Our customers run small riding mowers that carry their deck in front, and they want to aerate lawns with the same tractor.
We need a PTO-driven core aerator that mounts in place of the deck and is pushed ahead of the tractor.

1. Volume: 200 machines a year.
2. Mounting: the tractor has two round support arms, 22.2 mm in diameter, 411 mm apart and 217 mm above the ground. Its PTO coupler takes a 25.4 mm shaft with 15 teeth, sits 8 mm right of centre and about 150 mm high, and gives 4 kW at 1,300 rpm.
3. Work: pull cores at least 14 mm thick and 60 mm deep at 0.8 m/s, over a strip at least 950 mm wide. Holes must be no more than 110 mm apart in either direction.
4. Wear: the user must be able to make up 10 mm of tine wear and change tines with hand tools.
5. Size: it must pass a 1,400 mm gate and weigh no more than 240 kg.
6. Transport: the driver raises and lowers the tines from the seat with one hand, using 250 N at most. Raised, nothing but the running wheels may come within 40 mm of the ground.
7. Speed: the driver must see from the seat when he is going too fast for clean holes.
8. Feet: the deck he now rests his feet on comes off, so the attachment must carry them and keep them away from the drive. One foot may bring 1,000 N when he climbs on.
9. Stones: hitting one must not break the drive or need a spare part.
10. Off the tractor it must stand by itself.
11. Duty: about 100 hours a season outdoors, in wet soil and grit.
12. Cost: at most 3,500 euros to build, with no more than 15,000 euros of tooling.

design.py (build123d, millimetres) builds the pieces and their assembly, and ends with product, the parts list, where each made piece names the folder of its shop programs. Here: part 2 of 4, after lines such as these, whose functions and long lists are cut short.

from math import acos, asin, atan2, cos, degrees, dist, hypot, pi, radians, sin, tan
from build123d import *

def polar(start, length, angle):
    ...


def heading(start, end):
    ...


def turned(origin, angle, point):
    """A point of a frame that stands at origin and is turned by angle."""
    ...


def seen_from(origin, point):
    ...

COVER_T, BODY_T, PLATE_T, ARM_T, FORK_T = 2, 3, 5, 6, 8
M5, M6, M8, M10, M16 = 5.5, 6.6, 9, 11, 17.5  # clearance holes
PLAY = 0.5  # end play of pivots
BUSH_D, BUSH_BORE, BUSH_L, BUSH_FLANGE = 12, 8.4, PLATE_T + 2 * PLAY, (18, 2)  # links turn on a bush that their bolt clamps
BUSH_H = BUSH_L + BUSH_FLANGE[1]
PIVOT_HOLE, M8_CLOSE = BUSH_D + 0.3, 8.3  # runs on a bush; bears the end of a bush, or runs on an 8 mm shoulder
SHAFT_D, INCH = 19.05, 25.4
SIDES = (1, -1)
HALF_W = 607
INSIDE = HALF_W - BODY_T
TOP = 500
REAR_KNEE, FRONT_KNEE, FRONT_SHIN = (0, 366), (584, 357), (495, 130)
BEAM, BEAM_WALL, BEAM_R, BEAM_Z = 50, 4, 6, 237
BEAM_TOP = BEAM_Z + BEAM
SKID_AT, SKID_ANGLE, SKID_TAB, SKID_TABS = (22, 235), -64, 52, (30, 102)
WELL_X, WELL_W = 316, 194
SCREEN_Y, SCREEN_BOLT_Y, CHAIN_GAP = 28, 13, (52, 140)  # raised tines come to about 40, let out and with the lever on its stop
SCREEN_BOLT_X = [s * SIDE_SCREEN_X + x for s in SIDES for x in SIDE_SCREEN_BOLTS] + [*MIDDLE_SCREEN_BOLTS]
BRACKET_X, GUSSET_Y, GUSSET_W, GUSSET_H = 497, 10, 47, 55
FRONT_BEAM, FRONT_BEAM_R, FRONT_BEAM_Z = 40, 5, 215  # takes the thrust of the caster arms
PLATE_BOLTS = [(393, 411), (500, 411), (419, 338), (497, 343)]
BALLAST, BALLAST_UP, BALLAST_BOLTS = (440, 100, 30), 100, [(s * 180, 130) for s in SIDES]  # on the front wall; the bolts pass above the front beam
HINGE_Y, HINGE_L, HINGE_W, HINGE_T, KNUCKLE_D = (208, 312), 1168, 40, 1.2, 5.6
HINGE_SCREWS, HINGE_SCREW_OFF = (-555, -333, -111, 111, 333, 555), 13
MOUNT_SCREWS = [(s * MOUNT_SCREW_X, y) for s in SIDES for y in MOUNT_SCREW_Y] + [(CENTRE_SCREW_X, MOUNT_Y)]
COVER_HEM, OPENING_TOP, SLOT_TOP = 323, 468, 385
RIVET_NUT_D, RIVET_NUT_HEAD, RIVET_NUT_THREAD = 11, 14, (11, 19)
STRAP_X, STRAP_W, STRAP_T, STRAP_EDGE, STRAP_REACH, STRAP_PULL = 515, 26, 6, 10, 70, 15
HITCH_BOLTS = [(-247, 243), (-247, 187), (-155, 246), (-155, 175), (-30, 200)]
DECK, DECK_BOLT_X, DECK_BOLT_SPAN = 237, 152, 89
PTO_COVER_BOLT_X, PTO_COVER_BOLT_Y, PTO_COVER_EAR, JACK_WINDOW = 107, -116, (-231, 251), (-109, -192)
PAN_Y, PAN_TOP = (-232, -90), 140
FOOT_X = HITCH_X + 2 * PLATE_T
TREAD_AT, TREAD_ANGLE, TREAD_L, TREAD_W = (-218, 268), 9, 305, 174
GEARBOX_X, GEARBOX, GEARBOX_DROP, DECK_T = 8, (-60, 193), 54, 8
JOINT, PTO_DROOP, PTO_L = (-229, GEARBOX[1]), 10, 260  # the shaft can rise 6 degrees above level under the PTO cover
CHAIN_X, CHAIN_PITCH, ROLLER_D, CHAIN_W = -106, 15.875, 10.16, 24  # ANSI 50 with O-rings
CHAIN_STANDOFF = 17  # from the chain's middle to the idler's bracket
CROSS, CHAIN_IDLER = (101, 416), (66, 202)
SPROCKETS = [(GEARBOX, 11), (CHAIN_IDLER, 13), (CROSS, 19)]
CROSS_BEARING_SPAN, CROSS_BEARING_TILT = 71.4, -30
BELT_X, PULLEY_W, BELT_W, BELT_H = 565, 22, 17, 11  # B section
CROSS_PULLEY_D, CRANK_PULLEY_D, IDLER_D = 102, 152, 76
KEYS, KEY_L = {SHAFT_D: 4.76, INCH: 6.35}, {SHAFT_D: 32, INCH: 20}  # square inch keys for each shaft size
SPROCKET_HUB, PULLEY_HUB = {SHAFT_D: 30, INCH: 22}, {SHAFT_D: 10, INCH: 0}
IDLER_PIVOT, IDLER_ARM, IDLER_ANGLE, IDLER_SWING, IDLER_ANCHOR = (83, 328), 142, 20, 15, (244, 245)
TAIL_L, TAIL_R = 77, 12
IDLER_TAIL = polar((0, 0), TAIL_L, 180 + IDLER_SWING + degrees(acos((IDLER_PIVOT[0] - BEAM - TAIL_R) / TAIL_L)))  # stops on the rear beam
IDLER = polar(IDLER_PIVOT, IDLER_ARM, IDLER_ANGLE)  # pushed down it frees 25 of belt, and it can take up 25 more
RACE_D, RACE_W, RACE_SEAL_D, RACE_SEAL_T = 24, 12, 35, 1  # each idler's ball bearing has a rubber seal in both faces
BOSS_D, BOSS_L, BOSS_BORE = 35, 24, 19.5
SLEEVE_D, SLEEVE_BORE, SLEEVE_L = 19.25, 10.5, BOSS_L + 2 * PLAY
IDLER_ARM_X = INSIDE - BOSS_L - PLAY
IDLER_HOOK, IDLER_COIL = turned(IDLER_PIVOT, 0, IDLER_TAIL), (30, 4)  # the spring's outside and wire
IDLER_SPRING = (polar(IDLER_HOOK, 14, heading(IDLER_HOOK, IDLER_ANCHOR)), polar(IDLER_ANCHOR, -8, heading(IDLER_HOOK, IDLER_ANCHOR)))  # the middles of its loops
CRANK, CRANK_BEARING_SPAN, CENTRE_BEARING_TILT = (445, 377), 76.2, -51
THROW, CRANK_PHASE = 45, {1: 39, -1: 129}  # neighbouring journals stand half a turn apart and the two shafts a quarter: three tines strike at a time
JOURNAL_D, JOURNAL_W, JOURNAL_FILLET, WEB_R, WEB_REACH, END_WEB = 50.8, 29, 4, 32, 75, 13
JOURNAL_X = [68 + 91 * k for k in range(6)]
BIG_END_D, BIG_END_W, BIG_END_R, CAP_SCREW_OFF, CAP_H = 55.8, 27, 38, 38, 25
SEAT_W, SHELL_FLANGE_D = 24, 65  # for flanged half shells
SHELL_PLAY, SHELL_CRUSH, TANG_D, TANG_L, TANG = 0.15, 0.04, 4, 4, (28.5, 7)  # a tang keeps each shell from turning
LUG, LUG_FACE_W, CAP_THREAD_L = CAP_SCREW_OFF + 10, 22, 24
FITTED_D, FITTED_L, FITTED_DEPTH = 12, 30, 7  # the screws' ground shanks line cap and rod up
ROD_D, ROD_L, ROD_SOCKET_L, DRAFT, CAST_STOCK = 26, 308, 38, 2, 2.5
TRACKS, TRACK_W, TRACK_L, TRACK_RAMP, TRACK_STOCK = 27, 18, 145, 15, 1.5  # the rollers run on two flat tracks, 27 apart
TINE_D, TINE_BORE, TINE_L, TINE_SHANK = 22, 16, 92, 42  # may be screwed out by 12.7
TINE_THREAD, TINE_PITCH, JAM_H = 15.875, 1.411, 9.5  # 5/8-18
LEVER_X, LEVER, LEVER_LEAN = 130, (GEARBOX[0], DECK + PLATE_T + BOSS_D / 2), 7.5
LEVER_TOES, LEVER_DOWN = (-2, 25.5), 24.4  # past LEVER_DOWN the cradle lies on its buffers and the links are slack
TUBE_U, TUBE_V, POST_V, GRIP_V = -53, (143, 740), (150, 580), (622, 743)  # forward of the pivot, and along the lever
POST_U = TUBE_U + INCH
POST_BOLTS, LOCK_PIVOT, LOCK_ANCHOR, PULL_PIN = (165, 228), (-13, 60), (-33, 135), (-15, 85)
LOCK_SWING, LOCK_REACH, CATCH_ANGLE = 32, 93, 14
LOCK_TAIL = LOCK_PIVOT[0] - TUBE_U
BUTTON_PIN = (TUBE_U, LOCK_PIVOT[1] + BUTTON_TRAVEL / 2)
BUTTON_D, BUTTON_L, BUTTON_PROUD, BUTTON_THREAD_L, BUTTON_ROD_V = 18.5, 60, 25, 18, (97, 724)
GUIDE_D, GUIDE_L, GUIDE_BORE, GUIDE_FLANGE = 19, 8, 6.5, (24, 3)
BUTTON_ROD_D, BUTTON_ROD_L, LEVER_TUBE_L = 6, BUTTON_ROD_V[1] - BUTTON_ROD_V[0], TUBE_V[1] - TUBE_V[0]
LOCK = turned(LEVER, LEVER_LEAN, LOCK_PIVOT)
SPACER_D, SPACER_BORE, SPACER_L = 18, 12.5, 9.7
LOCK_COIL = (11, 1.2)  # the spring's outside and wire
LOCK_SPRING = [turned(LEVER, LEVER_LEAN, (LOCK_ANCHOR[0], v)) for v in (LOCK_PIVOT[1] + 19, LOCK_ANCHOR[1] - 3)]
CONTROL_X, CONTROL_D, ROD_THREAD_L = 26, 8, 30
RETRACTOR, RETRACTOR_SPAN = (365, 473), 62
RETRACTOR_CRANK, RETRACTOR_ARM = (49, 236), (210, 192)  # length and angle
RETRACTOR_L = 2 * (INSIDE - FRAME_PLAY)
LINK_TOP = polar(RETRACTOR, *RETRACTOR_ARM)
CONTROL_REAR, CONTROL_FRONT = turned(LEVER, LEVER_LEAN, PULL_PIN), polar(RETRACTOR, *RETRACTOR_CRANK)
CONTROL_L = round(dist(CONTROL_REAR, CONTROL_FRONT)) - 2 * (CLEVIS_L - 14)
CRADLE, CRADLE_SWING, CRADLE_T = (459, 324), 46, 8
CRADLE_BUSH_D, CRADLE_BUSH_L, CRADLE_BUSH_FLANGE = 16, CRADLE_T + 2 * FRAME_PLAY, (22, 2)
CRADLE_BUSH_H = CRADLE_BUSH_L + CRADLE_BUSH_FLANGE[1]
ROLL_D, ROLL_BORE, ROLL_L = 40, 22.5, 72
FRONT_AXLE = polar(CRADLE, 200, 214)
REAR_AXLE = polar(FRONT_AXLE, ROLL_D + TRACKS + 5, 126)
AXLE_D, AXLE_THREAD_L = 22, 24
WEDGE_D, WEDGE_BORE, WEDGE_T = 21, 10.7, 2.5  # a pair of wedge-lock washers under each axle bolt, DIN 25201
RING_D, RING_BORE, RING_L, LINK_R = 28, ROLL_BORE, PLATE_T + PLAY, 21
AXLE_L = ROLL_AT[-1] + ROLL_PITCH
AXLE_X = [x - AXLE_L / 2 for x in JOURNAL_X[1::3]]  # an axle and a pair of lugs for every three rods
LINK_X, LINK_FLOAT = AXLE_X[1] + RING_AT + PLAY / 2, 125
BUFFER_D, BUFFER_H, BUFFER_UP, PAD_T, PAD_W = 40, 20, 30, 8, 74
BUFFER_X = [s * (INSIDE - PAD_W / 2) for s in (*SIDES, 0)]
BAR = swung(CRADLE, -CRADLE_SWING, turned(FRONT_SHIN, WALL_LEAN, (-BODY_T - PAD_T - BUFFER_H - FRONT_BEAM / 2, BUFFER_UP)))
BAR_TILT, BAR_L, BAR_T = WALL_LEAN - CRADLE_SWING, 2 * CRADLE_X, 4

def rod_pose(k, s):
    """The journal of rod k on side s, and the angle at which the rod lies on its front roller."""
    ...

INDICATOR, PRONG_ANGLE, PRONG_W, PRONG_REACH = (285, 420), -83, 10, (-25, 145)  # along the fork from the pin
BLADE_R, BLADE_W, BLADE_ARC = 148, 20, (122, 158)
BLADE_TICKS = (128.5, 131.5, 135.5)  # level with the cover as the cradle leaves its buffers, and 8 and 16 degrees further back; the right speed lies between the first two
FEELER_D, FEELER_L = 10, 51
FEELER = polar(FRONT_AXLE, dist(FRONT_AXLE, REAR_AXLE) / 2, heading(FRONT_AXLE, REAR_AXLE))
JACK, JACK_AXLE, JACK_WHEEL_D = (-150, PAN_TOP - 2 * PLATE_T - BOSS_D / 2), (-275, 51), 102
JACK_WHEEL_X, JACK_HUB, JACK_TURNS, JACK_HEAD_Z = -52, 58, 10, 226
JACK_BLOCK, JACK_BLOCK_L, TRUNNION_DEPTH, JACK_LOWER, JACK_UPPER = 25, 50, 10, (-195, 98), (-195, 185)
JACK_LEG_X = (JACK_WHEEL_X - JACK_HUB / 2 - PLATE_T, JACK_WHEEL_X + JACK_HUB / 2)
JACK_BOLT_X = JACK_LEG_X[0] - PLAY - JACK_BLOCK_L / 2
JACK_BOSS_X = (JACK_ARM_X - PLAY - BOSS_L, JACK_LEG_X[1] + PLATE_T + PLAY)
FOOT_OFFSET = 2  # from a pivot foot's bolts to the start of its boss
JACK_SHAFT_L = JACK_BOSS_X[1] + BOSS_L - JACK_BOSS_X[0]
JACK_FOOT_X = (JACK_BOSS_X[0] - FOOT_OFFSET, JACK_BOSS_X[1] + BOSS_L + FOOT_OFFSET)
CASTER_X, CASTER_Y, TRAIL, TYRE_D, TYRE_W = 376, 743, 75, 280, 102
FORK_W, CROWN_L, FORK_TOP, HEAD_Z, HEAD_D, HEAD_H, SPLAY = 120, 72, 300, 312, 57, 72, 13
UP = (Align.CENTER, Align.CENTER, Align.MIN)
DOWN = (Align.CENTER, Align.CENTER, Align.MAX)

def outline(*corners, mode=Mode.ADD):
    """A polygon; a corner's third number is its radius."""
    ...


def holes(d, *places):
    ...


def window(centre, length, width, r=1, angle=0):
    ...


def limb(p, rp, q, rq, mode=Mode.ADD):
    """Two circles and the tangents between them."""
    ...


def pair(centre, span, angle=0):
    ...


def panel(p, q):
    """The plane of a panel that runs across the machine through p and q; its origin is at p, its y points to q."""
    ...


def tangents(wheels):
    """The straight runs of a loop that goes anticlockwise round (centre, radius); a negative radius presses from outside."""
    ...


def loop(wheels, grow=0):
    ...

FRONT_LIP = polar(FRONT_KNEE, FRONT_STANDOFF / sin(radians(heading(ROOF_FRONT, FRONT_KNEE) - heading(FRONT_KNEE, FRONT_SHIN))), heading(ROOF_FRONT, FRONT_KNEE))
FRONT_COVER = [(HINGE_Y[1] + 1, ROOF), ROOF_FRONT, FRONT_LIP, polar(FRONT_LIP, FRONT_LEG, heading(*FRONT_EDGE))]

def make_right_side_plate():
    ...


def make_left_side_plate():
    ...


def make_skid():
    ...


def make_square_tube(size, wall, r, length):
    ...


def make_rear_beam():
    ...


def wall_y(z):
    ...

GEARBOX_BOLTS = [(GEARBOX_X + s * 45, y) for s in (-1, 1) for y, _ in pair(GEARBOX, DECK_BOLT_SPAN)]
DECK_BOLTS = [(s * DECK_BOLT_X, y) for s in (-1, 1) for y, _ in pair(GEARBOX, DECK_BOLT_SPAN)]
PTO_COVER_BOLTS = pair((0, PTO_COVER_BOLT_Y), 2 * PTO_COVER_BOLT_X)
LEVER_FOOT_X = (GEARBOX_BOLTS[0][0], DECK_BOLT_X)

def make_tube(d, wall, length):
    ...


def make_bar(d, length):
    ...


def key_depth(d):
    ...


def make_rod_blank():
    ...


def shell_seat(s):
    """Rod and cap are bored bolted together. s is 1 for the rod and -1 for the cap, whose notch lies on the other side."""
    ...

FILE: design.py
def make_tine_rod():
    with BuildPart() as rod:
        add(make_rod_blank())
        split(bisect_by=Plane.XZ)
        split(bisect_by=Plane.XZ.offset(ROD_L), keep=Keep.BOTTOM)
        with Locations([(s * (TRACKS / 2 + TRACK_STOCK), -ROD_L, 0) for s in SIDES]):
            Box(2 * TRACK_STOCK, 2 * (TRACK_L + TRACK_RAMP), ROD_D, mode=Mode.SUBTRACT)
        shell_seat(1)
        with Locations([Location((s * CAP_SCREW_OFF, 0, 0), (-90, 0, 0)) for s in SIDES]):
            Cylinder(FITTED_D / 2, FITTED_DEPTH, align=DOWN, mode=Mode.SUBTRACT)
            Cylinder(5, CAP_THREAD_L, align=DOWN, mode=Mode.SUBTRACT)  # M10
            Cylinder(4.25, CAP_THREAD_L + 5, align=DOWN, mode=Mode.SUBTRACT)
        with Locations(Location((0, -ROD_L, 0), (90, 0, 0))):
            Cylinder(TINE_THREAD / 2, ROD_SOCKET_L, align=DOWN, mode=Mode.SUBTRACT)
            Cylinder(7.25, ROD_SOCKET_L + 5, align=DOWN, mode=Mode.SUBTRACT)
    return rod.part


def make_cap_blank():
    with BuildPart() as cap:
        with BuildSketch():
            outline((-LUG, -CAST_STOCK), (LUG, -CAST_STOCK), (LUG, CAP_H + 2), (28, CAP_H + 2, 4), (17, BIG_END_R + 3, 12), (-17, BIG_END_R + 3, 12), (-28, CAP_H + 2, 4), (-LUG, CAP_H + 2))
            holes(BIG_END_D - 2 * CAST_STOCK, (0, 0))
        extrude(amount=BIG_END_W / 2, taper=DRAFT, both=True)
    return cap.part


def make_rod_cap():
    with BuildPart() as cap:
        add(make_cap_blank())
        split(bisect_by=Plane.XZ, keep=Keep.BOTTOM)
        shell_seat(-1)
        with Locations([Location((s * CAP_SCREW_OFF, CAP_H, 0), (-90, 0, 0)) for s in SIDES]):
            Box(LUG_FACE_W, 2 * BIG_END_W, 10, align=UP, mode=Mode.SUBTRACT)
            Hole(FITTED_D / 2, CAP_H)
        with Locations(Location((0, BIG_END_R + 2, 0), (-90, 0, 0))):
            Cylinder(5, 5, align=UP, mode=Mode.SUBTRACT)
            Hole(3, 20)  # M6
    return cap.part


TINE_COLLAR_D, TINE_FLATS, TINE_RELIEF_D, TINE_EDGE_D, TINE_BEVEL_L, TINE_DEPTH = 27, 24, 13.8, TINE_BORE + 1, 12, 68
TINE_THROAT = [(TINE_BORE, 5), (17.5, 9), (17.5, 34), (TINE_BORE, 42)]  # diameter and depth: the bore widens behind the mouth, so that plugs don't jam
TINE_PROFILE = [(TINE_THREAD / 2 - 1.2, TINE_SHANK), (TINE_THREAD / 2, TINE_SHANK - 1.2), (TINE_THREAD / 2, 3), (TINE_RELIEF_D / 2, 3, 1), (TINE_RELIEF_D / 2, 0, 1),
                (TINE_COLLAR_D / 2, 0), (TINE_COLLAR_D / 2, -8), (TINE_D / 2, -10), (TINE_D / 2, TINE_BEVEL_L - TINE_L), (TINE_EDGE_D / 2, -TINE_L)]
TINE_OPENING = [(-32, 8), (0, -24, 12), (0, -62, 9), (-32, -78)]


def make_tine():
    bore = [(TINE_BORE, 0), *TINE_THROAT, (TINE_BORE, TINE_DEPTH), (0, TINE_DEPTH + 0.3 * TINE_BORE)]
    with BuildPart() as tine:
        with BuildSketch(Plane.XZ):
            outline((0, TINE_SHANK), *TINE_PROFILE, *[(d / 2, depth - TINE_L) for d, depth in bore])
        revolve(axis=Axis.Z)
        Box(2 * TINE_COLLAR_D, TINE_FLATS, 3 * TINE_L, mode=Mode.INTERSECT)  # spanner flats
        with BuildSketch(Plane.XZ):  # the plugs leave here, to the rear
            outline(*TINE_OPENING)
        extrude(amount=TINE_D, both=True, mode=Mode.SUBTRACT)
    return tine.part


def make_pivot_boss():
    with BuildPart() as boss:
        Cylinder(BOSS_D / 2, BOSS_L, align=UP)
        Hole(BOSS_BORE / 2, BOSS_L)
        with Locations(Location((BOSS_D / 2, 0, BOSS_L / 2), (0, 90, 0))):
            Hole(3, BOSS_D / 2)  # M6
    return boss.part


def make_pivot_foot():
    with BuildPart() as foot:
        with BuildSketch():
            with Locations((6, 0)):
                RectangleRounded(36, DECK_BOLT_SPAN + 26, 6)
            holes(M10, *pair((0, 0), DECK_BOLT_SPAN, 90))
        extrude(amount=PLATE_T)
    return foot.part


def make_idler_arm():
    with BuildPart() as arm:
        with BuildSketch():
            limb((0, 0), 25, seen_from(IDLER_PIVOT, IDLER), 14)
            limb((0, 0), 16, IDLER_TAIL, 9)
            with Locations(IDLER_TAIL):
                Circle(TAIL_R)
            holes(BOSS_D + 0.2, (0, 0))
            holes(M10, seen_from(IDLER_PIVOT, IDLER))
            holes(6, IDLER_TAIL)
        extrude(amount=PLATE_T)
    return arm.part


def make_idler_sleeve():
    return make_tube(SLEEVE_D, (SLEEVE_D - SLEEVE_BORE) / 2, SLEEVE_L)


def make_idler_spring():
    return make_tube(*IDLER_COIL, dist(*IDLER_SPRING))


# ---------------------------------------------------------------- lift

def make_arm(length, hub_hole, end_hole, t=PLATE_T):
    """A flat arm or link with a hole at each end."""
    with BuildPart() as arm:
        with BuildSketch():
            limb((0, 0), round(hub_hole / 2 + 7), (length, 0), round(end_hole / 2 + 7))
            holes(hub_hole, (0, 0))
            holes(end_hole, (length, 0))
        extrude(amount=t)
    return arm.part


def make_retractor_shaft():
    return make_bar(SHAFT_D, RETRACTOR_L)


def make_retractor_crank():
    return make_arm(RETRACTOR_CRANK[0], SHAFT_D + 0.2, M8_CLOSE, ARM_T)


def make_retractor_arm():
    return make_arm(RETRACTOR_ARM[0], SHAFT_D + 0.2, M8_CLOSE)


def make_lift_link():  # only pulls: the rear axle is free to ride up its slot
    end = dist(LINK_TOP, REAR_AXLE) - PLAY / 2
    with BuildPart() as link:
        with BuildSketch():
            limb((0, 0), LINK_R, (end, 0), LINK_R)
            holes(PIVOT_HOLE, (0, 0))
            with Locations((dist(LINK_TOP, REAR_AXLE) - LINK_FLOAT / 2, 0)):
                SlotCenterToCenter(LINK_FLOAT - PLAY, RING_D + PLAY, mode=Mode.SUBTRACT)
        extrude(amount=PLATE_T)
    return link.part


def make_link_ring():  # rolls in a link's slot; on the other axles it spaces the rollers
    return make_tube(RING_D, (RING_D - RING_BORE) / 2, RING_L)


def from_bar(point):
    return turned((0, 0), -BAR_TILT, seen_from(BAR, point))


def make_cradle_arm():
    with BuildPart() as arm:
        with BuildSketch():
            RectangleRounded(FRONT_BEAM + 12, FRONT_BEAM + 12, 8)
            limb((0, 0), 19, from_bar(CRADLE), 16)
            holes(CRADLE_BUSH_D + 0.3, from_bar(CRADLE))
            holes(10, (0, 0))  # vents the bar
        extrude(amount=CRADLE_T)
    return arm.part


def make_cradle_bar():
    return make_square_tube(FRONT_BEAM, BAR_T, FRONT_BEAM_R, BAR_L)


def make_cradle_lug():
    front, rear, half = from_bar(FRONT_AXLE), from_bar(REAR_AXLE), FRONT_BEAM / 2
    with BuildPart() as lug:
        with BuildSketch():
            outline((half - 5, half + 10, 3), (-half - 10, half + 10, 12), polar(rear, 14, 150), polar(front, 14, -25), (half - 5, -half - 10, 8))
            limb(front, 16, rear, 16)
            window((half, 0), 2 * FRONT_BEAM + 0.3, FRONT_BEAM + 0.3, FRONT_BEAM_R)
            holes(M10, front, rear)
            holes(FEELER_D + 0.2, from_bar(FEELER))
        extrude(amount=PLATE_T)
    return lug.part


def make_cradle_axle():
    with BuildPart() as axle:
        Cylinder(AXLE_D / 2, AXLE_L, align=UP)
        with Locations(Location((0, 0, 0), (180, 0, 0)), (0, 0, AXLE_L)):
            Cylinder(5, AXLE_THREAD_L, align=DOWN, mode=Mode.SUBTRACT)  # M10
            Cylinder(4.25, AXLE_THREAD_L + 5, align=DOWN, mode=Mode.SUBTRACT)
    return axle.part


def make_cradle_roller():  # turns loose on its axle
    return make_tube(ROLL_D, (ROLL_D - ROLL_BORE) / 2, ROLL_L)


def make_control_rod():
    return make_bar(CONTROL_D, CONTROL_L)


def make_retractor_flange():
    with BuildPart() as flange:
        with BuildSketch():
            RectangleRounded(RETRACTOR_SPAN + 22, 40, 8)
            holes(22, (0, 0))
            holes(M8, *pair((0, 0), RETRACTOR_SPAN))
        extrude(amount=PLATE_T)
    return flange.part


LEVER_SHAFT = (LEVER_FOOT_X[0] + FOOT_OFFSET + BOSS_L + PLAY, LEVER_FOOT_X[1] + FOOT_OFFSET - PLAY)  # between the shoulders
LEVER_SHAFT_L = LEVER_SHAFT[1] - LEVER_SHAFT[0]

def make_lever_shaft():
    with BuildPart() as shaft:
        Cylinder(INCH / 2, LEVER_SHAFT_L, align=UP)
        with Locations((0, 0, -BOSS_L)):
            Cylinder(SHAFT_D / 2, LEVER_SHAFT_L + 2 * BOSS_L, align=UP)
        chamfer([shaft.edges().sort_by(Axis.Z)[k] for k in (0, -1)], 1)
    return shaft.part


def make_lever_cheek():
    with BuildPart() as cheek:
        with BuildSketch():
            outline((-18, 2), (-30, 55), (-41, 130), (-41, 241, 11), (-15, 241, 11), (-15, 150), (12, 40, 20), (18, 2))
            holes(INCH, (0, 0))
            holes(M8_CLOSE, LOCK_PIVOT, *[(POST_U, v) for v in POST_BOLTS])
            holes(5, LOCK_ANCHOR)
        extrude(amount=PLATE_T)
    return cheek.part


def make_pull_arm():
    toe, reach = 6, 40
    down = degrees(asin((LEVER[1] - DECK - toe) / reach))
    with BuildPart() as arm:
        with BuildSketch():
            limb((0, 0), 19, PULL_PIN, 10)
            for angle in (LEVER_TOES[1] - down, LEVER_TOES[0] + down + 180):  # two toes stop the lever on the gearbox mount
                limb((0, 0), 18.5, polar((0, 0), reach, angle - LEVER_LEAN), toe)
            holes(INCH + 0.2, (0, 0))
            holes(M8_CLOSE, PULL_PIN)
        extrude(amount=ARM_T / 2, both=True)
    return arm.part


def make_lever_post():
    with BuildPart() as post:
        with BuildSketch(Plane.XY.offset(POST_V[0])):
            RectangleRounded(INCH, INCH, 3)
            RectangleRounded(INCH - 4, INCH - 4, 1, mode=Mode.SUBTRACT)
        extrude(amount=POST_V[1] - POST_V[0])
        with Locations([(0, 0, v) for v in POST_BOLTS]):
            Cylinder(BUSH_D / 2 + 0.1, INCH, rotation=(0, 90, 0), mode=Mode.SUBTRACT)
    return post.part


LOCK_HOOK = turned((0, 0), LEVER_LEAN, (LOCK_ANCHOR[0] - LOCK_PIVOT[0], 12))
LOCK_TAIL_ANGLE = 180 + LEVER_LEAN - LOCK_SWING / 2

def make_lock():
    foot = BEAM_TOP - LOCK[1]
    toe = polar((0, 0), LOCK_REACH, degrees(asin(foot / LOCK_REACH)))
    pin = polar((0, 0), LOCK_TAIL / cos(radians(LOCK_SWING / 2)) - 1, LOCK_TAIL_ANGLE)
    with BuildPart() as lock:
        with BuildSketch():
            outline((-52, -3, 7), (-50, 16, 7), (8, 14, 20), (48, 35, 20), (78, 24, 20), polar((0, 0), LOCK_REACH, -8), toe, (toe[0] - 9, foot), (54, -9, 25), (4, -16, 20))
            holes(PIVOT_HOLE, (0, 0))
            holes(3, LOCK_HOOK)
            window(pin, 8.3, 6.3, 3.1, LOCK_TAIL_ANGLE)
        extrude(amount=PLATE_T / 2, both=True)
    return lock.part


def make_lever_tube():
    return make_tube(INCH, BODY_T, LEVER_TUBE_L)


def make_lever_sleeve():  # the bolts clamp the cheeks on these
    return make_tube(BUSH_D, (BUSH_D - BUSH_BORE) / 2, INCH)


def make_bush(d, length, flange):
    with BuildPart() as bush:
        Cylinder(d / 2, length + flange[1], align=UP)
        Cylinder(flange[0] / 2, flange[1], align=UP)
        Hole(BUSH_BORE / 2, length + flange[1])
    return bush.part


def make_pivot_bush():
    return make_bush(BUSH_D, BUSH_L, BUSH_FLANGE)


def make_cradle_bush():
    return make_bush(CRADLE_BUSH_D, CRADLE_BUSH_L, CRADLE_BUSH_FLANGE)


def make_button_rod():
    return make_bar(BUTTON_ROD_D, BUTTON_ROD_L)


def make_lock_spacer():
    return make_tube(SPACER_D, (SPACER_D - SPACER_BORE) / 2, SPACER_L)


def make_lock_spring():
    return make_tube(*LOCK_COIL, dist(*LOCK_SPRING))


def make_button():
    with BuildPart() as button:
        Cylinder(BUTTON_D / 2, BUTTON_L, align=DOWN)
        chamfer(button.edges().filter_by(GeomType.CIRCLE), 1.5)
        with Locations((0, 0, -BUTTON_L)):
            Cylinder(3, BUTTON_THREAD_L, align=UP, mode=Mode.SUBTRACT)  # M6
            Cylinder(2.5, BUTTON_THREAD_L + 4, align=UP, mode=Mode.SUBTRACT)
    return button.part


def make_rod_guide():
    with BuildPart() as guide:
        Cylinder(GUIDE_D / 2, GUIDE_L, align=UP)
        chamfer(guide.edges().sort_by(Axis.Z)[-1], 1)
        Cylinder(GUIDE_FLANGE[0] / 2, GUIDE_FLANGE[1], align=DOWN)
        Hole(GUIDE_BORE / 2, GUIDE_L)
    return guide.part


def make_feeler():
    return make_bar(FEELER_D, FEELER_L)


def make_indicator():
    with BuildPart() as indicator:
        with BuildSketch():
            SlotArc(CenterArc((0, 0), BLADE_R, BLADE_ARC[0], BLADE_ARC[1] - BLADE_ARC[0], mode=Mode.PRIVATE), BLADE_W)
            limb((0, 0), 14, polar((0, 0), BLADE_R, BLADE_ARC[1]), 8)  # below the cover
            root, tip = (polar(seen_from(INDICATOR, FEELER), reach, PRONG_ANGLE) for reach in PRONG_REACH)
            limb((0, 0), 14, root, FEELER_D / 2 + PRONG_W)
            limb(root, FEELER_D / 2 + PRONG_W, tip, FEELER_D / 2 + PRONG_W)
            limb(root, FEELER_D / 2 + 0.15, polar(tip, 2 * PRONG_W, PRONG_ANGLE), FEELER_D / 2 + 0.15, mode=Mode.SUBTRACT)
            holes(PIVOT_HOLE, (0, 0))
        extrude(amount=PLATE_T)
        with BuildSketch(Plane.XY.offset(PLATE_T)):
            for angle in BLADE_TICKS:
                with Locations(polar((0, 0), BLADE_R, angle)):
                    Rectangle(BLADE_W - 4, 0.3, rotation=angle)
        extrude(amount=-0.3, mode=Mode.SUBTRACT)
    return indicator.part


# ---------------------------------------------------------------- jack

def make_jack_shaft():
    return make_bar(SHAFT_D, JACK_SHAFT_L)


def make_jack_arm():
    return make_arm(dist(JACK, JACK_LOWER), SHAFT_D + 0.2, PIVOT_HOLE)


def make_jack_leg():
    axle, pin = seen_from(JACK, JACK_AXLE), seen_from(JACK, JACK_LOWER)
    with BuildPart() as leg:
        with BuildSketch():
            outline((axle[0], axle[1] - 11), (-70, -71, 40), (-34, -28, 20), (4, -16), (-2, 16), (-54, -4, 20), (-84, -48, 25), (axle[0], axle[1] + 11))
            for centre, r in (((0, 0), 17), (axle, 11)):
                with Locations(centre):
                    Circle(r)
            holes(SHAFT_D + 0.2, (0, 0))
            holes(PIVOT_HOLE, pin)
            holes(M8, axle)
        extrude(amount=PLATE_T)
    return leg.part


def make_jack_lug():
    height = JACK_UPPER[1] - PAN_TOP
    with BuildPart() as lug:
        with BuildSketch():
            outline((-28, -height), (28, -height), (11, 13, 10), (-11, 13, 10))
            holes(PIVOT_HOLE, (0, 0))
        extrude(amount=PLATE_T)
    return lug.part


def make_jack_block(bore):
    with BuildPart() as block:
        Box(JACK_BLOCK_L, JACK_BLOCK, JACK_BLOCK)
        Hole(bore / 2, JACK_BLOCK)
        with Locations([Location((s * JACK_BLOCK_L / 2, 0, 0), (0, s * 90, 0)) for s in SIDES]):
            Cylinder(4, TRUNNION_DEPTH, align=DOWN, mode=Mode.SUBTRACT)  # M8
            Cylinder(3.4, TRUNNION_DEPTH + 2, align=DOWN, mode=Mode.SUBTRACT)
    return block.part


def make_upper_jack_block():
    return make_jack_block(12)  # M12


def make_lower_jack_block():
    return make_jack_block(12.2)


# ---------------------------------------------------------------- bought parts

HEX = {5: (8, 3.5, 6.2), 6: (10, 4, 7), 8: (13, 5.3, 9.2), 10: (16, 6.4, 11.4), 12: (18, 7.5, 14.4), 16: (24, 10, 19.6), 20: (30, 12.5, 24)}  # flats, head, locknut


def make_hex(flats, height, bore=0):
    with BuildPart() as nut:
        with BuildSketch():
            RegularPolygon(flats / 2, 6, major_radius=False)
            if bore:
                holes(bore, (0, 0))
        extrude(amount=height)
    return nut.part


def make_bolt(d, length):
    with BuildPart() as bolt:
        add(make_hex(*HEX[d][:2]))
        Cylinder(d / 2, length, align=DOWN)
    return bolt.part


def make_locknut(d):
    flats, _, height = HEX[d]
    with BuildPart() as nut:
        add(make_hex(flats, 0.74 * height))
        Cone(0.5 * flats, 0.4 * flats, height, align=UP)
        Hole(d / 2, height)
    return nut.part


def make_screw(d, length, head_d, head_h, shoulder=None, dome=0):
    """A socket screw; a shoulder has its diameter and length."""
    with BuildPart() as screw:
        Cylinder(head_d / 2, head_h, align=UP)
        if dome:
            fillet(screw.edges().sort_by(Axis.Z)[-1], dome)
        Cylinder(d / 2, length, align=DOWN)
        if shoulder:
            Cylinder(shoulder[0] / 2, shoulder[1], align=DOWN)
        with BuildSketch(Plane.XY.offset(head_h)):
            RegularPolygon(0.35 * d, 6)
        extrude(amount=-head_h / 2, mode=Mode.SUBTRACT)
    return screw.part


def make_rivet_nut():  # drawn before it is set; its neck folds to a collar behind the wall
    r, head, (start, end) = RIVET_NUT_D / 2, RIVET_NUT_HEAD / 2, RIVET_NUT_THREAD
    return make_turned((4.5, 0), (head, 0), (r, r - head), (r, -end), (4, -end), (4, -start), (4.5, -start))


def make_set_screw(d, length):
    with BuildPart() as screw:
        Cylinder(d / 2, length, align=DOWN)
    return screw.part


def make_turned(*profile):
    with BuildPart() as part:
        with BuildSketch(Plane.XZ):
            outline(*profile)
        revolve(axis=Axis.Z)
    return part.part


def make_key(d):
    with BuildPart() as key:
        with BuildSketch(Plane.XY.offset(d / 2 - key_depth(d))):
            SlotOverall(KEY_L[d], KEYS[d])
        extrude(amount=KEYS[d])
    return key.part


def keyed_bore(d, screw_z, screw_d=8):
    """A bore along z, with its keyway and set screw toward +x."""
    Hole(d / 2, 100)
    with Locations((d / 2 - KEYS[d] / 2, 0, 0)):
        Box(2 * KEYS[d], KEYS[d], 200, mode=Mode.SUBTRACT)
    with Locations(Location((0, 0, screw_z), (0, 90, 0))):
        Cylinder(screw_d / 2, 100, align=UP, mode=Mode.SUBTRACT)


SEAL_SEATS = [Location((0, 0, s * (RACE_W / 2 - RACE_SEAL_T)), (90 - 90 * s, 0, 0)) for s in SIDES]


def sealed_bore():
    """Room in an idler for its bearing's inner ring and two seals."""
    Hole(RACE_D / 2 + 0.05, RACE_W)
    with Locations(SEAL_SEATS):
        Cylinder(RACE_SEAL_D / 2, RACE_W, align=UP, mode=Mode.SUBTRACT)


def make_idler_seal():
    return make_tube(RACE_SEAL_D, (RACE_SEAL_D - RACE_D) / 2, RACE_SEAL_T)


def make_idler_race(standoff):
    """The inner ring on its bush, which reaches standoff along z."""
    with BuildPart() as race:
        with Locations((0, 0, standoff)):
            Cylinder(8.5, standoff + 11, align=DOWN)
        Cylinder(RACE_D / 2, RACE_W)
        Hole(5.1, standoff)
    return race.part


def make_idler_pulley():
    with BuildPart() as pulley:
        Cylinder(IDLER_D / 2, 20)
        sealed_bore()
    return pulley.part


def make_flange_housing(d, span):
    with BuildPart() as housing:
        with BuildSketch():
            for end in pair((0, 0), span):
                limb((0, 0), d / 2 + 21, end, 10)
            holes(M8, *pair((0, 0), span))
        extrude(amount=11)
        Cylinder(d / 2 + 15, 18, align=UP)
        Hole(d / 2 + 5.05, 18)
    return housing.part


def make_flange_ring(d):
    with BuildPart() as ring:
        with Locations((0, 0, 1)):
            Cylinder(d / 2 + 5, 27, align=UP)
        Hole(d / 2, 30)
        with Locations(Location((0, 0, 23), (0, 90, 0))):
            Cylinder(3, d, align=UP, mode=Mode.SUBTRACT)
    return ring.part


def make_pulley(d, bore):
    r, w, root = d / 2, PULLEY_W / 2, BELT_W / 2 - 14 * tan(radians(20))
    with BuildPart() as pulley:
        add(make_turned((0, -w), (r, -w), (r, -BELT_W / 2), (r - 14, -root), (r - 14, root), (r, BELT_W / 2), (r, w), (0, w)))
        Cylinder(20, w + PULLEY_HUB[bore], align=DOWN)
        keyed_bore(bore, 0, 6)
    return pulley.part


BELT = [(CROSS, CROSS_PULLEY_D / 2), (IDLER, -IDLER_D / 2), (CRANK, CRANK_PULLEY_D / 2)]  # the belt's back


def make_belt():
    a, b = tangents(BELT)[0]
    root = BELT_W / 2 - BELT_H * tan(radians(20))
    with BuildPart() as belt:
        with BuildSketch(Plane(a, x_dir=(0, 0, 1), z_dir=seen_from(a, b))):
            outline((-BELT_W / 2, 0), (BELT_W / 2, 0), (root, -BELT_H), (-root, -BELT_H))
        sweep(path=loop(BELT))
    return belt.part


def pitch_radius(teeth):
    return CHAIN_PITCH / 2 / sin(pi / teeth)


CHAIN = [(centre, pitch_radius(teeth)) for centre, teeth in SPROCKETS]
CHAIN_LINKS = 54
ROLLERS = [tuple(path @ (k / CHAIN_LINKS))[:2] for path in [loop(CHAIN)] for k in range(CHAIN_LINKS)]


def sprocket_phase(k):
    """A tooth gap points to the roller in the middle of the chain's wrap."""
    runs = tangents(CHAIN)
    middle = polar(*CHAIN[k], heading(runs[k - 1][1], runs[k][0]) - 90)
    return heading(CHAIN[k][0], min(ROLLERS, key=lambda p: dist(p, middle)))


def make_chain():
    with BuildPart() as chain:
        with BuildSketch(Plane.XY.offset(5)):
            add(Face(loop(CHAIN, 7), [loop(CHAIN, -7)]))
        extrude(amount=4)
        mirror(about=Plane.XY)
        with Locations(ROLLERS):
            Cylinder(ROLLER_D / 2, 10)
            Cylinder(2.5, CHAIN_W)
    return chain.part


def make_sprocket(k, bore=None, keyway_angle=None):
    teeth = SPROCKETS[k][1]
    r, phase = pitch_radius(teeth), sprocket_phase(k) - (keyway_angle or 0)
    with BuildPart() as sprocket:
        with BuildSketch():
            Circle(r + 3)
            for n in range(teeth):
                limb(polar((0, 0), r + 0.4, phase + 360 * n / teeth), 5.5, polar((0, 0), r + 6, phase + 360 * n / teeth), 7.5, mode=Mode.SUBTRACT)
        extrude(amount=4.4, both=True)
        if keyway_angle is None:
            Cylinder(20, RACE_W)
            sealed_bore()
        else:
            Cylinder(20.5, SPROCKET_HUB[bore], align=UP)
            keyed_bore(bore, 15, 6)
    return sprocket.part


def make_gearbox_housing():
    top = DECK - DECK_T - GEARBOX[1]
    with BuildPart() as box:
        Cylinder(50, 2 * top)
        with BuildSketch(Plane.XY.offset(top)):
            RectangleRounded(112, 111, 11)
        extrude(amount=-10)
        with Locations([(x - GEARBOX_X, y - GEARBOX[0], top) for x, y in GEARBOX_BOLTS]):
            Cylinder(11, GEARBOX_DROP, align=DOWN)
            Hole(M10 / 2, GEARBOX_DROP)
        for turn, length in (((90, 0, 0), 90), ((0, -90, 0), 70)):
            with Locations(Location((0, 0, 0), turn)):
                Cylinder(28, length, align=UP)
        for turn in ((90, 0, 0), (0, -90, 0)):
            with Locations(Location((0, 0, 0), turn)):
                Cylinder(INCH / 2 + 0.05, 100, align=UP, mode=Mode.SUBTRACT)
        Box(68, 68, 64, mode=Mode.SUBTRACT)
    return box.part


def make_gearbox_shaft(length, phase):
    """A shaft along z with its key, and a mitre gear of 12 teeth whose apex is the origin."""
    with BuildPart() as shaft:
        for z, size in ((18, 0.72), (25, 1)):
            with BuildSketch(Plane.XY.offset(z)):
                outline(*[polar((0, 0), size * r, phase + 30 * n + a) for n in range(12) for r, a in ((19, -8), (29, -2), (29, 2), (19, 8))])
        loft()
        with Locations((0, 0, 25)):
            Cylinder(INCH / 2, length - 25, align=UP)
        with Locations(Location((0, 0, length - 14), (0, 90, 0))):
            add(make_key(INCH))
    return shaft.part


def make_yoke(hub_r, hub_end, keyed):
    """The cross is at the origin, the ears lie on x, the hub points along z."""
    with BuildPart() as yoke:
        add(make_turned((0, -16), (31, -16), (31, 32), (hub_r, 42), (hub_r, hub_end, 3), (0, hub_end)))
        with BuildSketch(Plane.YZ):
            limb((0, 0), 16, (0, hub_end), 30)
            holes(16.1, (0, 0))
        extrude(amount=31, both=True, mode=Mode.INTERSECT)
        Box(42, 70, 52, mode=Mode.SUBTRACT)
        if keyed:
            keyed_bore(INCH, hub_end - 16, 6)
        else:
            Hole(INCH / 2, hub_end)
    return yoke.part


def make_joint_cross():
    with BuildPart() as cross:
        for turn in ((0, 90, 0), (90, 0, 0)):
            Cylinder(8, 58, rotation=turn)
            Cylinder(10, 41.8, rotation=turn)
    return cross.part


def make_spline_shaft():  # 1 inch, 15 splines, for the tractor's coupler
    with BuildPart() as shaft:
        with Locations((0, 0, 28)):
            Cylinder(INCH / 2, PTO_L - 28, align=UP)
        chamfer(shaft.edges().sort_by(Axis.Z)[-1], 1.5)
        with BuildSketch(Plane.XY.offset(PTO_L)):
            with PolarLocations(INCH / 2, 15):
                Rectangle(4, 2.6)
        extrude(amount=-150, mode=Mode.SUBTRACT)
    return shaft.part


def make_shell():
    bore, seat, flange, w = (JOURNAL_D + SHELL_PLAY) / 2, (BIG_END_D + SHELL_CRUSH) / 2, SHELL_FLANGE_D / 2 - 0.5, SEAT_W / 2
    half = [(bore + 0.8, 1.5), (bore, 2.5), (bore, w - 2), (seat + 1, w + 2), (flange, w + 2), (flange, w), (seat, w)]  # with a grease groove
    with BuildPart() as shell:
        add(make_turned(*half, *[(r, -z) for r, z in half[::-1]]))
        split(bisect_by=Plane.XZ)
        Cylinder(2.2, 2 * flange, rotation=(90, 0, 0), mode=Mode.SUBTRACT)
        with Locations(Location((TANG[0], 0, TANG[1]), (90, 0, 0))):
            Cylinder(TANG_D / 2 - 0.15, TANG_L - 0.5, align=UP)
    return shell.part


def make_clevis(d, length):
    """The pin lies on z, the thread points along x."""
    with BuildPart() as clevis:
        with BuildSketch():
            outline((-1.2 * d, -d, d - 1), (length - 1.5 * d, -d), (length - 1.5 * d, d), (-1.2 * d, d, d - 1))
            holes(d, (0, 0))
        extrude(amount=d, both=True)
        Box(2 * (length - 2 * d), 2 * d, d, mode=Mode.SUBTRACT)
        with Locations(Location((length, 0, 0), (0, 90, 0))):
            Cylinder(0.87 * d, 1.5 * d, align=DOWN)
            Hole(d / 2, 2 * d)
    return clevis.part


def make_hinge_leaf(fixed):
    """The pin lies along x; the fixed leaf points to +y and holds the pin."""
    s, rolls = (1 if fixed else -1), 23
    with BuildPart() as leaf:
        with Locations((0, s * HINGE_W / 4, HINGE_T / 2)):
            Box(HINGE_L, HINGE_W / 2, HINGE_T)
        with Locations((0, 0, KNUCKLE_D / 2)):
            Cylinder(KNUCKLE_D / 2, HINGE_L, rotation=(0, 90, 0))
            with Locations([(HINGE_L * ((k + 0.5) / rolls - 0.5), 0, 0) for k in range(fixed, rolls, 2)]):
                Box(HINGE_L / rolls + 0.2, KNUCKLE_D + 0.6, KNUCKLE_D + 0.2, mode=Mode.SUBTRACT)
            Cylinder(1.6 if fixed else 1.63, HINGE_L, rotation=(0, 90, 0), mode=Mode.ADD if fixed else Mode.SUBTRACT)
        with Locations([(x, s * HINGE_SCREW_OFF, 0) for x in HINGE_SCREWS]):
            Hole(M5 / 2, 5)
    return leaf.part


def make_strap():
    """The neck passes through the cover at the origin; the band hangs along -y, outside of z = 0."""
    with BuildPart() as strap:
        with BuildSketch():
            outline((-STRAP_W / 2, 3), (-STRAP_W / 2, -122, 12), (STRAP_W / 2, -122, 12), (STRAP_W / 2, 3))
            holes(7, (0, -STRAP_REACH))
            window((0, -38), 5, 32, 2.4)
        extrude(amount=STRAP_T)
        Box(STRAP_W - 2, STRAP_T, COVER_T, align=DOWN)
        with Locations((0, 0, -COVER_T)):
            Box(STRAP_W + 4, STRAP_T + 2, 5, align=DOWN)
    return strap.part


def make_ball_stud():
    with BuildPart() as stud:
        add(make_hex(13, COVER_T))
        Cylinder(4, 20, align=DOWN)
        Cylinder(3.5, 10, align=UP)
        with Locations((0, 0, COVER_T + STRAP_T + 3.6)):
            Sphere(5)
    return stud.part


def make_post_plug():
    with BuildPart() as plug:
        with BuildSketch():
            RectangleRounded(INCH, INCH, 3)
        extrude(amount=3)
        with BuildSketch():
            RectangleRounded(INCH - 4, INCH - 4, 1)
        extrude(amount=-11)
    return plug.part


# ---------------------------------------------------------------- places

def side(x, at=(0, 0), turn=0):
    """A place in the side view, with z pointing to the right."""
    return Plane.YZ.offset(x).location * Pos(*at) * Rot(0, 0, turn)


def outward(s, x, at=(0, 0), turn=0):
    """The same on side s of the machine, with z pointing away from the middle."""
    return side(s * x, at, turn) * Rot(90 - 90 * s, 0, 0)


def inward(s, x, at=(0, 0), turn=0):
    return outward(-s, -x, at, turn)


def both(x, t=PLATE_T, at=(0, 0), turn=0):
    """A flat piece of thickness t on each side, x from the middle."""
    return [side(x, at, turn), side(-x - t, at, turn)]


def radial(place, r, z):
    return place * Pos(r, 0, z) * Rot(0, 90, 0)

FLIP = Rot(180, 0, 0)
LEVER_AT = Pos(LEVER_X, *LEVER) * Rot(LEVER_LEAN, 0, 0)
on_lever = lambda x, point: side(LEVER_X + x, turned(LEVER, LEVER_LEAN, point), LEVER_LEAN)
in_tube = lambda v: LEVER_AT * Pos(0, TUBE_U, v)
RODS = [side(s * x, *rod_pose(k, s)) for s in SIDES for k, x in enumerate(JOURNAL_X)]
TINES = [at * Pos(0, -ROD_L - JAM_H, 0) * Rot(-90, 0, 0) for at in RODS]
CRANKS = [Pos(0, *CRANK) * Rot(CRANK_PHASE[s], 0, 0) * Rot(0, 0, 90 - 90 * s) for s in SIDES]
CRANK_PULLEYS = [outward(s, BELT_X, CRANK, CRANK_PHASE[s] + 90) for s in SIDES]
CROSS_PULLEYS = [outward(s, BELT_X, CROSS, 90) for s in SIDES]
IDLERS = [outward(s, BELT_X, IDLER) for s in SIDES]
CRANK_BEARINGS = [at for s in SIDES for at in (outward(s, PLATE_T / 2, CRANK, CENTRE_BEARING_TILT), inward(s, HALF_W, CRANK))]
CRANK_RINGS = [at for s in SIDES for at in (outward(s, PLATE_T / 2, CRANK, 120), inward(s, HALF_W, CRANK, 60))]
CROSS_BEARINGS = [outward(s, x, CROSS, CROSS_BEARING_TILT) for s, x in ((1, BRACKET_X + PLATE_T), (-1, BRACKET_X + PLATE_T), (-1, PLATE_T / 2))]

CROSS_RINGS = [at * Rot(0, 0, s * (90 - CROSS_BEARING_TILT)) for at, s in zip(CROSS_BEARINGS, (1, -1, -1))]
RETRACTOR_FLANGES = [inward(1, INSIDE, RETRACTOR), inward(-1, INSIDE, RETRACTOR), outward(-1, PLATE_T / 2, RETRACTOR)]
BOSSES = {"lever": [side(x + FOOT_OFFSET, LEVER, 90) for x in LEVER_FOOT_X], "jack": [side(x, JACK, -90) for x in JACK_BOSS_X],
          "retractor": [at * Pos(0, 0, PLATE_T) * Rot(0, 0, s * 90) for at, s in zip(RETRACTOR_FLANGES, (1, -1, 1))],
          "idler": [outward(s, IDLER_ARM_X, IDLER_PIVOT, 135) for s in SIDES]}
SPROCKET_AT = [side(CHAIN_X, GEARBOX, 90), side(CHAIN_X, CHAIN_IDLER), side(CHAIN_X, CROSS, 90)]
GEARBOX_AT = Pos(GEARBOX_X, *GEARBOX)
JOINT_AT = Pos(GEARBOX_X, *JOINT)
INPUT_YOKE, PTO_YOKE = JOINT_AT * Rot(-90, 0, 0) * Rot(0, 0, -90), JOINT_AT * Rot(90 + PTO_DROOP, 0, 0)
TREADS = [Pos(s * WELL_X, *TREAD_AT) * Rot(TREAD_ANGLE, 0, 0) for s in SIDES]
CASTERS = [Pos(s * CASTER_X, CASTER_Y, 0) for s in SIDES]
AXLES = [side(s * CASTER_X, (CASTER_Y - TRAIL, TYRE_D / 2)) for s in SIDES]
TAPERS = [at * Pos(0, 0, z) * Rot(turn, 0, 0) for at in CASTERS for z, turn in ((HEAD_Z, 0), (HEAD_Z + HEAD_H, 180))]
HINGES = [Pos(0, y, TOP) * Rot(0, 0, turn) for y, turn in zip(HINGE_Y, (0, 180))]
COVER_FACES = [panel((0, COVER_HEM), REAR_KNEE).location, panel(FRONT_COVER[3], FRONT_LIP).location * Rot(0, 180, 0)]
STRAPS = [at * Pos(s * STRAP_X, STRAP_EDGE, COVER_T) for at in COVER_FACES for s in SIDES]
STUDS = [at * Pos(0, -STRAP_REACH, -COVER_T) for at in STRAPS]
CONTROL_ANGLE = heading(CONTROL_REAR, CONTROL_FRONT)
CLEVISES = [side(CONTROL_X, CONTROL_REAR, CONTROL_ANGLE), side(CONTROL_X, CONTROL_FRONT, CONTROL_ANGLE + 180)]
BUTTON, BUTTON_CLEVIS = in_tube(GRIP_V[1] + BUTTON_PROUD), on_lever(0, BUTTON_PIN) * Rot(0, 0, 90)
JACK_BOLT = lambda z: Pos(JACK_BOLT_X, JACK_LOWER[0], z)
JACK_CHEEKS = [outward(s, s * JACK_BOLT_X + JACK_BLOCK_L / 2 + BUSH_H, at) for at in (JACK_LOWER, JACK_UPPER) for s in SIDES]
FRONT_BEAM_AT = panel((wall_y(FRONT_BEAM_Z), FRONT_BEAM_Z), FRONT_KNEE).location * Pos(0, 0, BODY_T + FRONT_BEAM / 2)
CHAIN_BRACKET_X = CHAIN_X - CHAIN_STANDOFF - PLATE_T
PADS = [panel(FRONT_SHIN, FRONT_KNEE).location * Pos(x, BUFFER_UP, BODY_T) for x in BUFFER_X]
ROLL_AXLES = [outward(s, x, at) for at in (FRONT_AXLE, REAR_AXLE) for s in SIDES for x in AXLE_X]

BOLTED = {  # what is held: the bolt, the grip up to its locknut, and the places of the heads
    "rear leaf": ("Screw M5x12", COVER_T + HINGE_T, [Pos(x, HINGE_Y[0] - HINGE_SCREW_OFF, TOP + HINGE_T) for x in HINGE_SCREWS]),
    "front leaf": ("Screw M5x12", COVER_T + HINGE_T, [Pos(x, HINGE_Y[1] + HINGE_SCREW_OFF, TOP + HINGE_T) for x in HINGE_SCREWS]),
    "rear hinge": ("Screw M5x12", COVER_T + HINGE_T, [HINGES[0] * Pos(x, HINGE_SCREW_OFF, HINGE_T) for x in HINGE_SCREWS]),
    "front hinge": ("Screw M5x12", COVER_T + HINGE_T, [HINGES[1] * Pos(x, HINGE_SCREW_OFF, HINGE_T) for x in HINGE_SCREWS]),
    "mount ends": ("Screw M6x16", COVER_T + BODY_T, [Pos(*p, TOP) for p in MOUNT_SCREWS[:4]]),
    "mount middle": ("Screw M6x16", COVER_T + PLATE_T, [Pos(*MOUNT_SCREWS[4], TOP)]),
    "PTO cover": ("Bolt M6x20", COVER_T + DECK_T, [Pos(*p, DECK + COVER_T) for p in PTO_COVER_BOLTS]),
    "PTO cover ears": ("Bolt M6x20", COVER_T + 2 * PLATE_T, [outward(s, FOOT_X, PTO_COVER_EAR) for s in SIDES]),
    "button clevis": ("Shoulder screw M5x12", 12, [BUTTON_CLEVIS * Pos(0, 0, 6)]),
    "bearing plates": ("Bolt M8x20", PLATE_T + BODY_T, [outward(s, HALF_W + PLATE_T, p) for s in SIDES for p in PLATE_BOLTS[:3]]),
    "bearing plate toes": ("Bolt M8x20", PLATE_T + BODY_T, [outward(s, HALF_W + PLATE_T, PLATE_BOLTS[3]) for s in SIDES]),
    "retractor ends": ("Bolt M8x20", PLATE_T + BODY_T, [outward(s, HALF_W, p) for s in SIDES for p in pair(RETRACTOR, RETRACTOR_SPAN)]),
    "retractor middle": ("Bolt M8x25", 2 * PLATE_T, [RETRACTOR_FLANGES[2] * Pos(*p, PLATE_T) for p in pair((0, 0), RETRACTOR_SPAN)]),
    "footrests": ("Bolt M8x25", 2 * PLATE_T, [outward(s, FOOT_X, p) for s in SIDES for p in HITCH_BOLTS]),
    "right crank bearing": ("Bolt M8x30", PLATE_T + 11, [outward(1, HALF_W + PLATE_T, p) for p in pair(CRANK, CRANK_BEARING_SPAN)]),
    "left crank bearing": ("Bolt M8x30", PLATE_T + 11, [outward(-1, HALF_W + PLATE_T, p) for p in pair(CRANK, CRANK_BEARING_SPAN)]),
    "cross bearings": ("Bolt M8x30", PLATE_T + 11, [at * Pos(*p, -PLATE_T) * FLIP for at in CROSS_BEARINGS for p in pair((0, 0), CROSS_BEARING_SPAN)]),
    "clevises": ("Shoulder screw M6x16", 16, [at * FLIP * Pos(0, 0, 8) for at in CLEVISES]),
    "centre bearings": ("Bolt M8x40", PLATE_T + 22, [CRANK_BEARINGS[0] * Pos(*p, 11) for p in pair((0, 0), CRANK_BEARING_SPAN)]),
    "lever post": ("Bolt M8x50", INCH + 2 * PLATE_T, [on_lever(-INCH / 2 - PLATE_T, (POST_U, v)) * FLIP for v in POST_BOLTS]),
    "lock": ("Bolt M8x50", INCH + 2 * PLATE_T, [on_lever(-INCH / 2 - PLATE_T, LOCK_PIVOT) * FLIP]),
    "jack wheel": ("Bolt M8x80", JACK_HUB + 2 * PLATE_T, [side(JACK_LEG_X[0], JACK_AXLE) * FLIP]),
    "jack feet": ("Bolt M10x25", 2 * PLATE_T, [Pos(x, y, PAN_TOP) for x in JACK_FOOT_X for y, _ in pair(JACK, DECK_BOLT_SPAN)]),
    "deck left": ("Bolt M10x30", DECK_T + PLATE_T, [Pos(*p, DECK) for p in DECK_BOLTS[:2]]),
    "deck right": ("Bolt M10x35", DECK_T + 2 * PLATE_T, [Pos(*p, DECK + PLATE_T) for p in DECK_BOLTS[2:]]),
    "ballast": ("Bolt M10x45", BALLAST[2] + BODY_T, [panel(FRONT_SHIN, FRONT_KNEE).location * Pos(*p, -BALLAST[2]) * FLIP for p in BALLAST_BOLTS]),
    "chain idler": ("Bolt M10x50", 11 + CHAIN_STANDOFF + PLATE_T, [side(CHAIN_X + 11, CHAIN_IDLER)]),
    "right idler": ("Bolt M10x45", IDLER_ARM_X + PLATE_T - BELT_X + 11, [inward(1, BELT_X - 11, IDLER)]),
    "left idler": ("Bolt M10x45", IDLER_ARM_X + PLATE_T - BELT_X + 11, [inward(-1, BELT_X - 11, IDLER)]),
    "idler pivots": ("Bolt M10x45", BODY_T + BOSS_L + 2 * PLAY + 2.5, [outward(s, HALF_W, IDLER_PIVOT) for s in SIDES]),
    "gearbox left": ("Bolt M10x80", GEARBOX_DROP + DECK_T + PLATE_T, [Pos(*p, DECK + PLATE_T) for p in GEARBOX_BOLTS[:2]]),
    "gearbox right": ("Bolt M10x80", GEARBOX_DROP + DECK_T, [Pos(*p, DECK) for p in GEARBOX_BOLTS[2:]]),
    "right axle": ("Bolt M16x160", FORK_W + 2 * FORK_T, [AXLES[0] * Pos(0, 0, FORK_W / 2 + FORK_T)]),
    "left axle": ("Bolt M16x160", FORK_W + 2 * FORK_T, [AXLES[1] * FLIP * Pos(0, 0, FORK_W / 2 + FORK_T)]),
    "cradle": ("Bolt M8x35", CRADLE_BUSH_H + BODY_T, [inward(s, INSIDE - CRADLE_BUSH_H, CRADLE) for s in SIDES]),
    "link tops": ("Bolt M8x25", BUSH_H + PLATE_T, [inward(s, LINK_X - PLAY - BUSH_FLANGE[1], LINK_TOP) for s in SIDES]),
    "indicator": ("Bolt M8x25", BUSH_H + PLATE_T, [side(PLATE_T / 2 + BUSH_H, INDICATOR)]),
}
PLACES, BOLTS, NUTS, BUSHES = {}, {}, {}, {}  # the place of every copy; the bolts, nuts and bushes of each bolted joint


def name_copies(piece, places):
    first = 1 + sum(name.rpartition("-")[0] == piece for name in PLACES)
    named = {f"{piece}-{first + k}": at for k, at in enumerate(places)}
    PLACES.update(named)
    return list(named)


for joint, (bolt, grip, heads) in BOLTED.items():
    BOLTS[joint] = name_copies(bolt, heads)
    NUTS[joint] = name_copies("Locknut " + bolt.split()[-1].split("x")[0], [at * Pos(0, 0, -grip) * FLIP for at in heads])
    BUSHES[joint] = name_copies("Cradle bush" if joint == "cradle" else "Pivot bush", [at * FLIP for at in heads if joint in ("cradle", "link tops", "indicator")])
JACK_BUSHES = name_copies("Pivot bush", [at * FLIP for at in JACK_CHEEKS])
AXLE_WASHERS = name_copies("Wedge-lock washer", [at * end for at in ROLL_AXLES for end in (Pos(0, 0, -PLATE_T) * FLIP, Pos(0, 0, AXLE_L + PLATE_T))])
AXLE_BOLTS = name_copies("Bolt M10x20", [PLACES[washer] * Pos(0, 0, WEDGE_T) for washer in AXLE_WASHERS])
BUFFER_NUTS = name_copies("Locknut M8", [at * Pos(0, 0, -BODY_T) * FLIP for at in PADS])
ANCHOR_BOLTS = name_copies("Bolt M8x45", [inward(s, 571, IDLER_ANCHOR) for s in SIDES])
SCREEN_STUDS = [Pos(x, SCREEN_BOLT_Y, BEAM_Z) * FLIP for x in SCREEN_BOLT_X]
SCREEN_NUTS = name_copies("Locknut M8", [at * Pos(0, 0, BODY_T + 1.6) for at in SCREEN_STUDS])  # on a washer


def every(*pieces):
    return [name for piece in pieces for name in PLACES if name.rpartition("-")[0] == piece]


def copies(piece, shape, places=()):
    name_copies(piece, places)
    return [PLACES[name] * shape for name in every(piece)]


if __name__ == "__main__":
    assembly = Compound(children=[
        *copies("Rear beam", make_rear_beam(), [Pos(0, BEAM / 2, BEAM_Z + BEAM / 2)]),  # Rear beam
        *copies("Right side plate", make_right_side_plate(), [Pos(HALF_W, 0, 0)]),  # Right side plate
        *copies("Left side plate", make_left_side_plate(), [Pos(-HALF_W, 0, 0)]),  # Left side plate
        *copies("Skid", make_skid(), [inward(s, INSIDE, SKID_AT, SKID_ANGLE) * Rot(90, 0, 0) for s in SIDES]),  # Skid
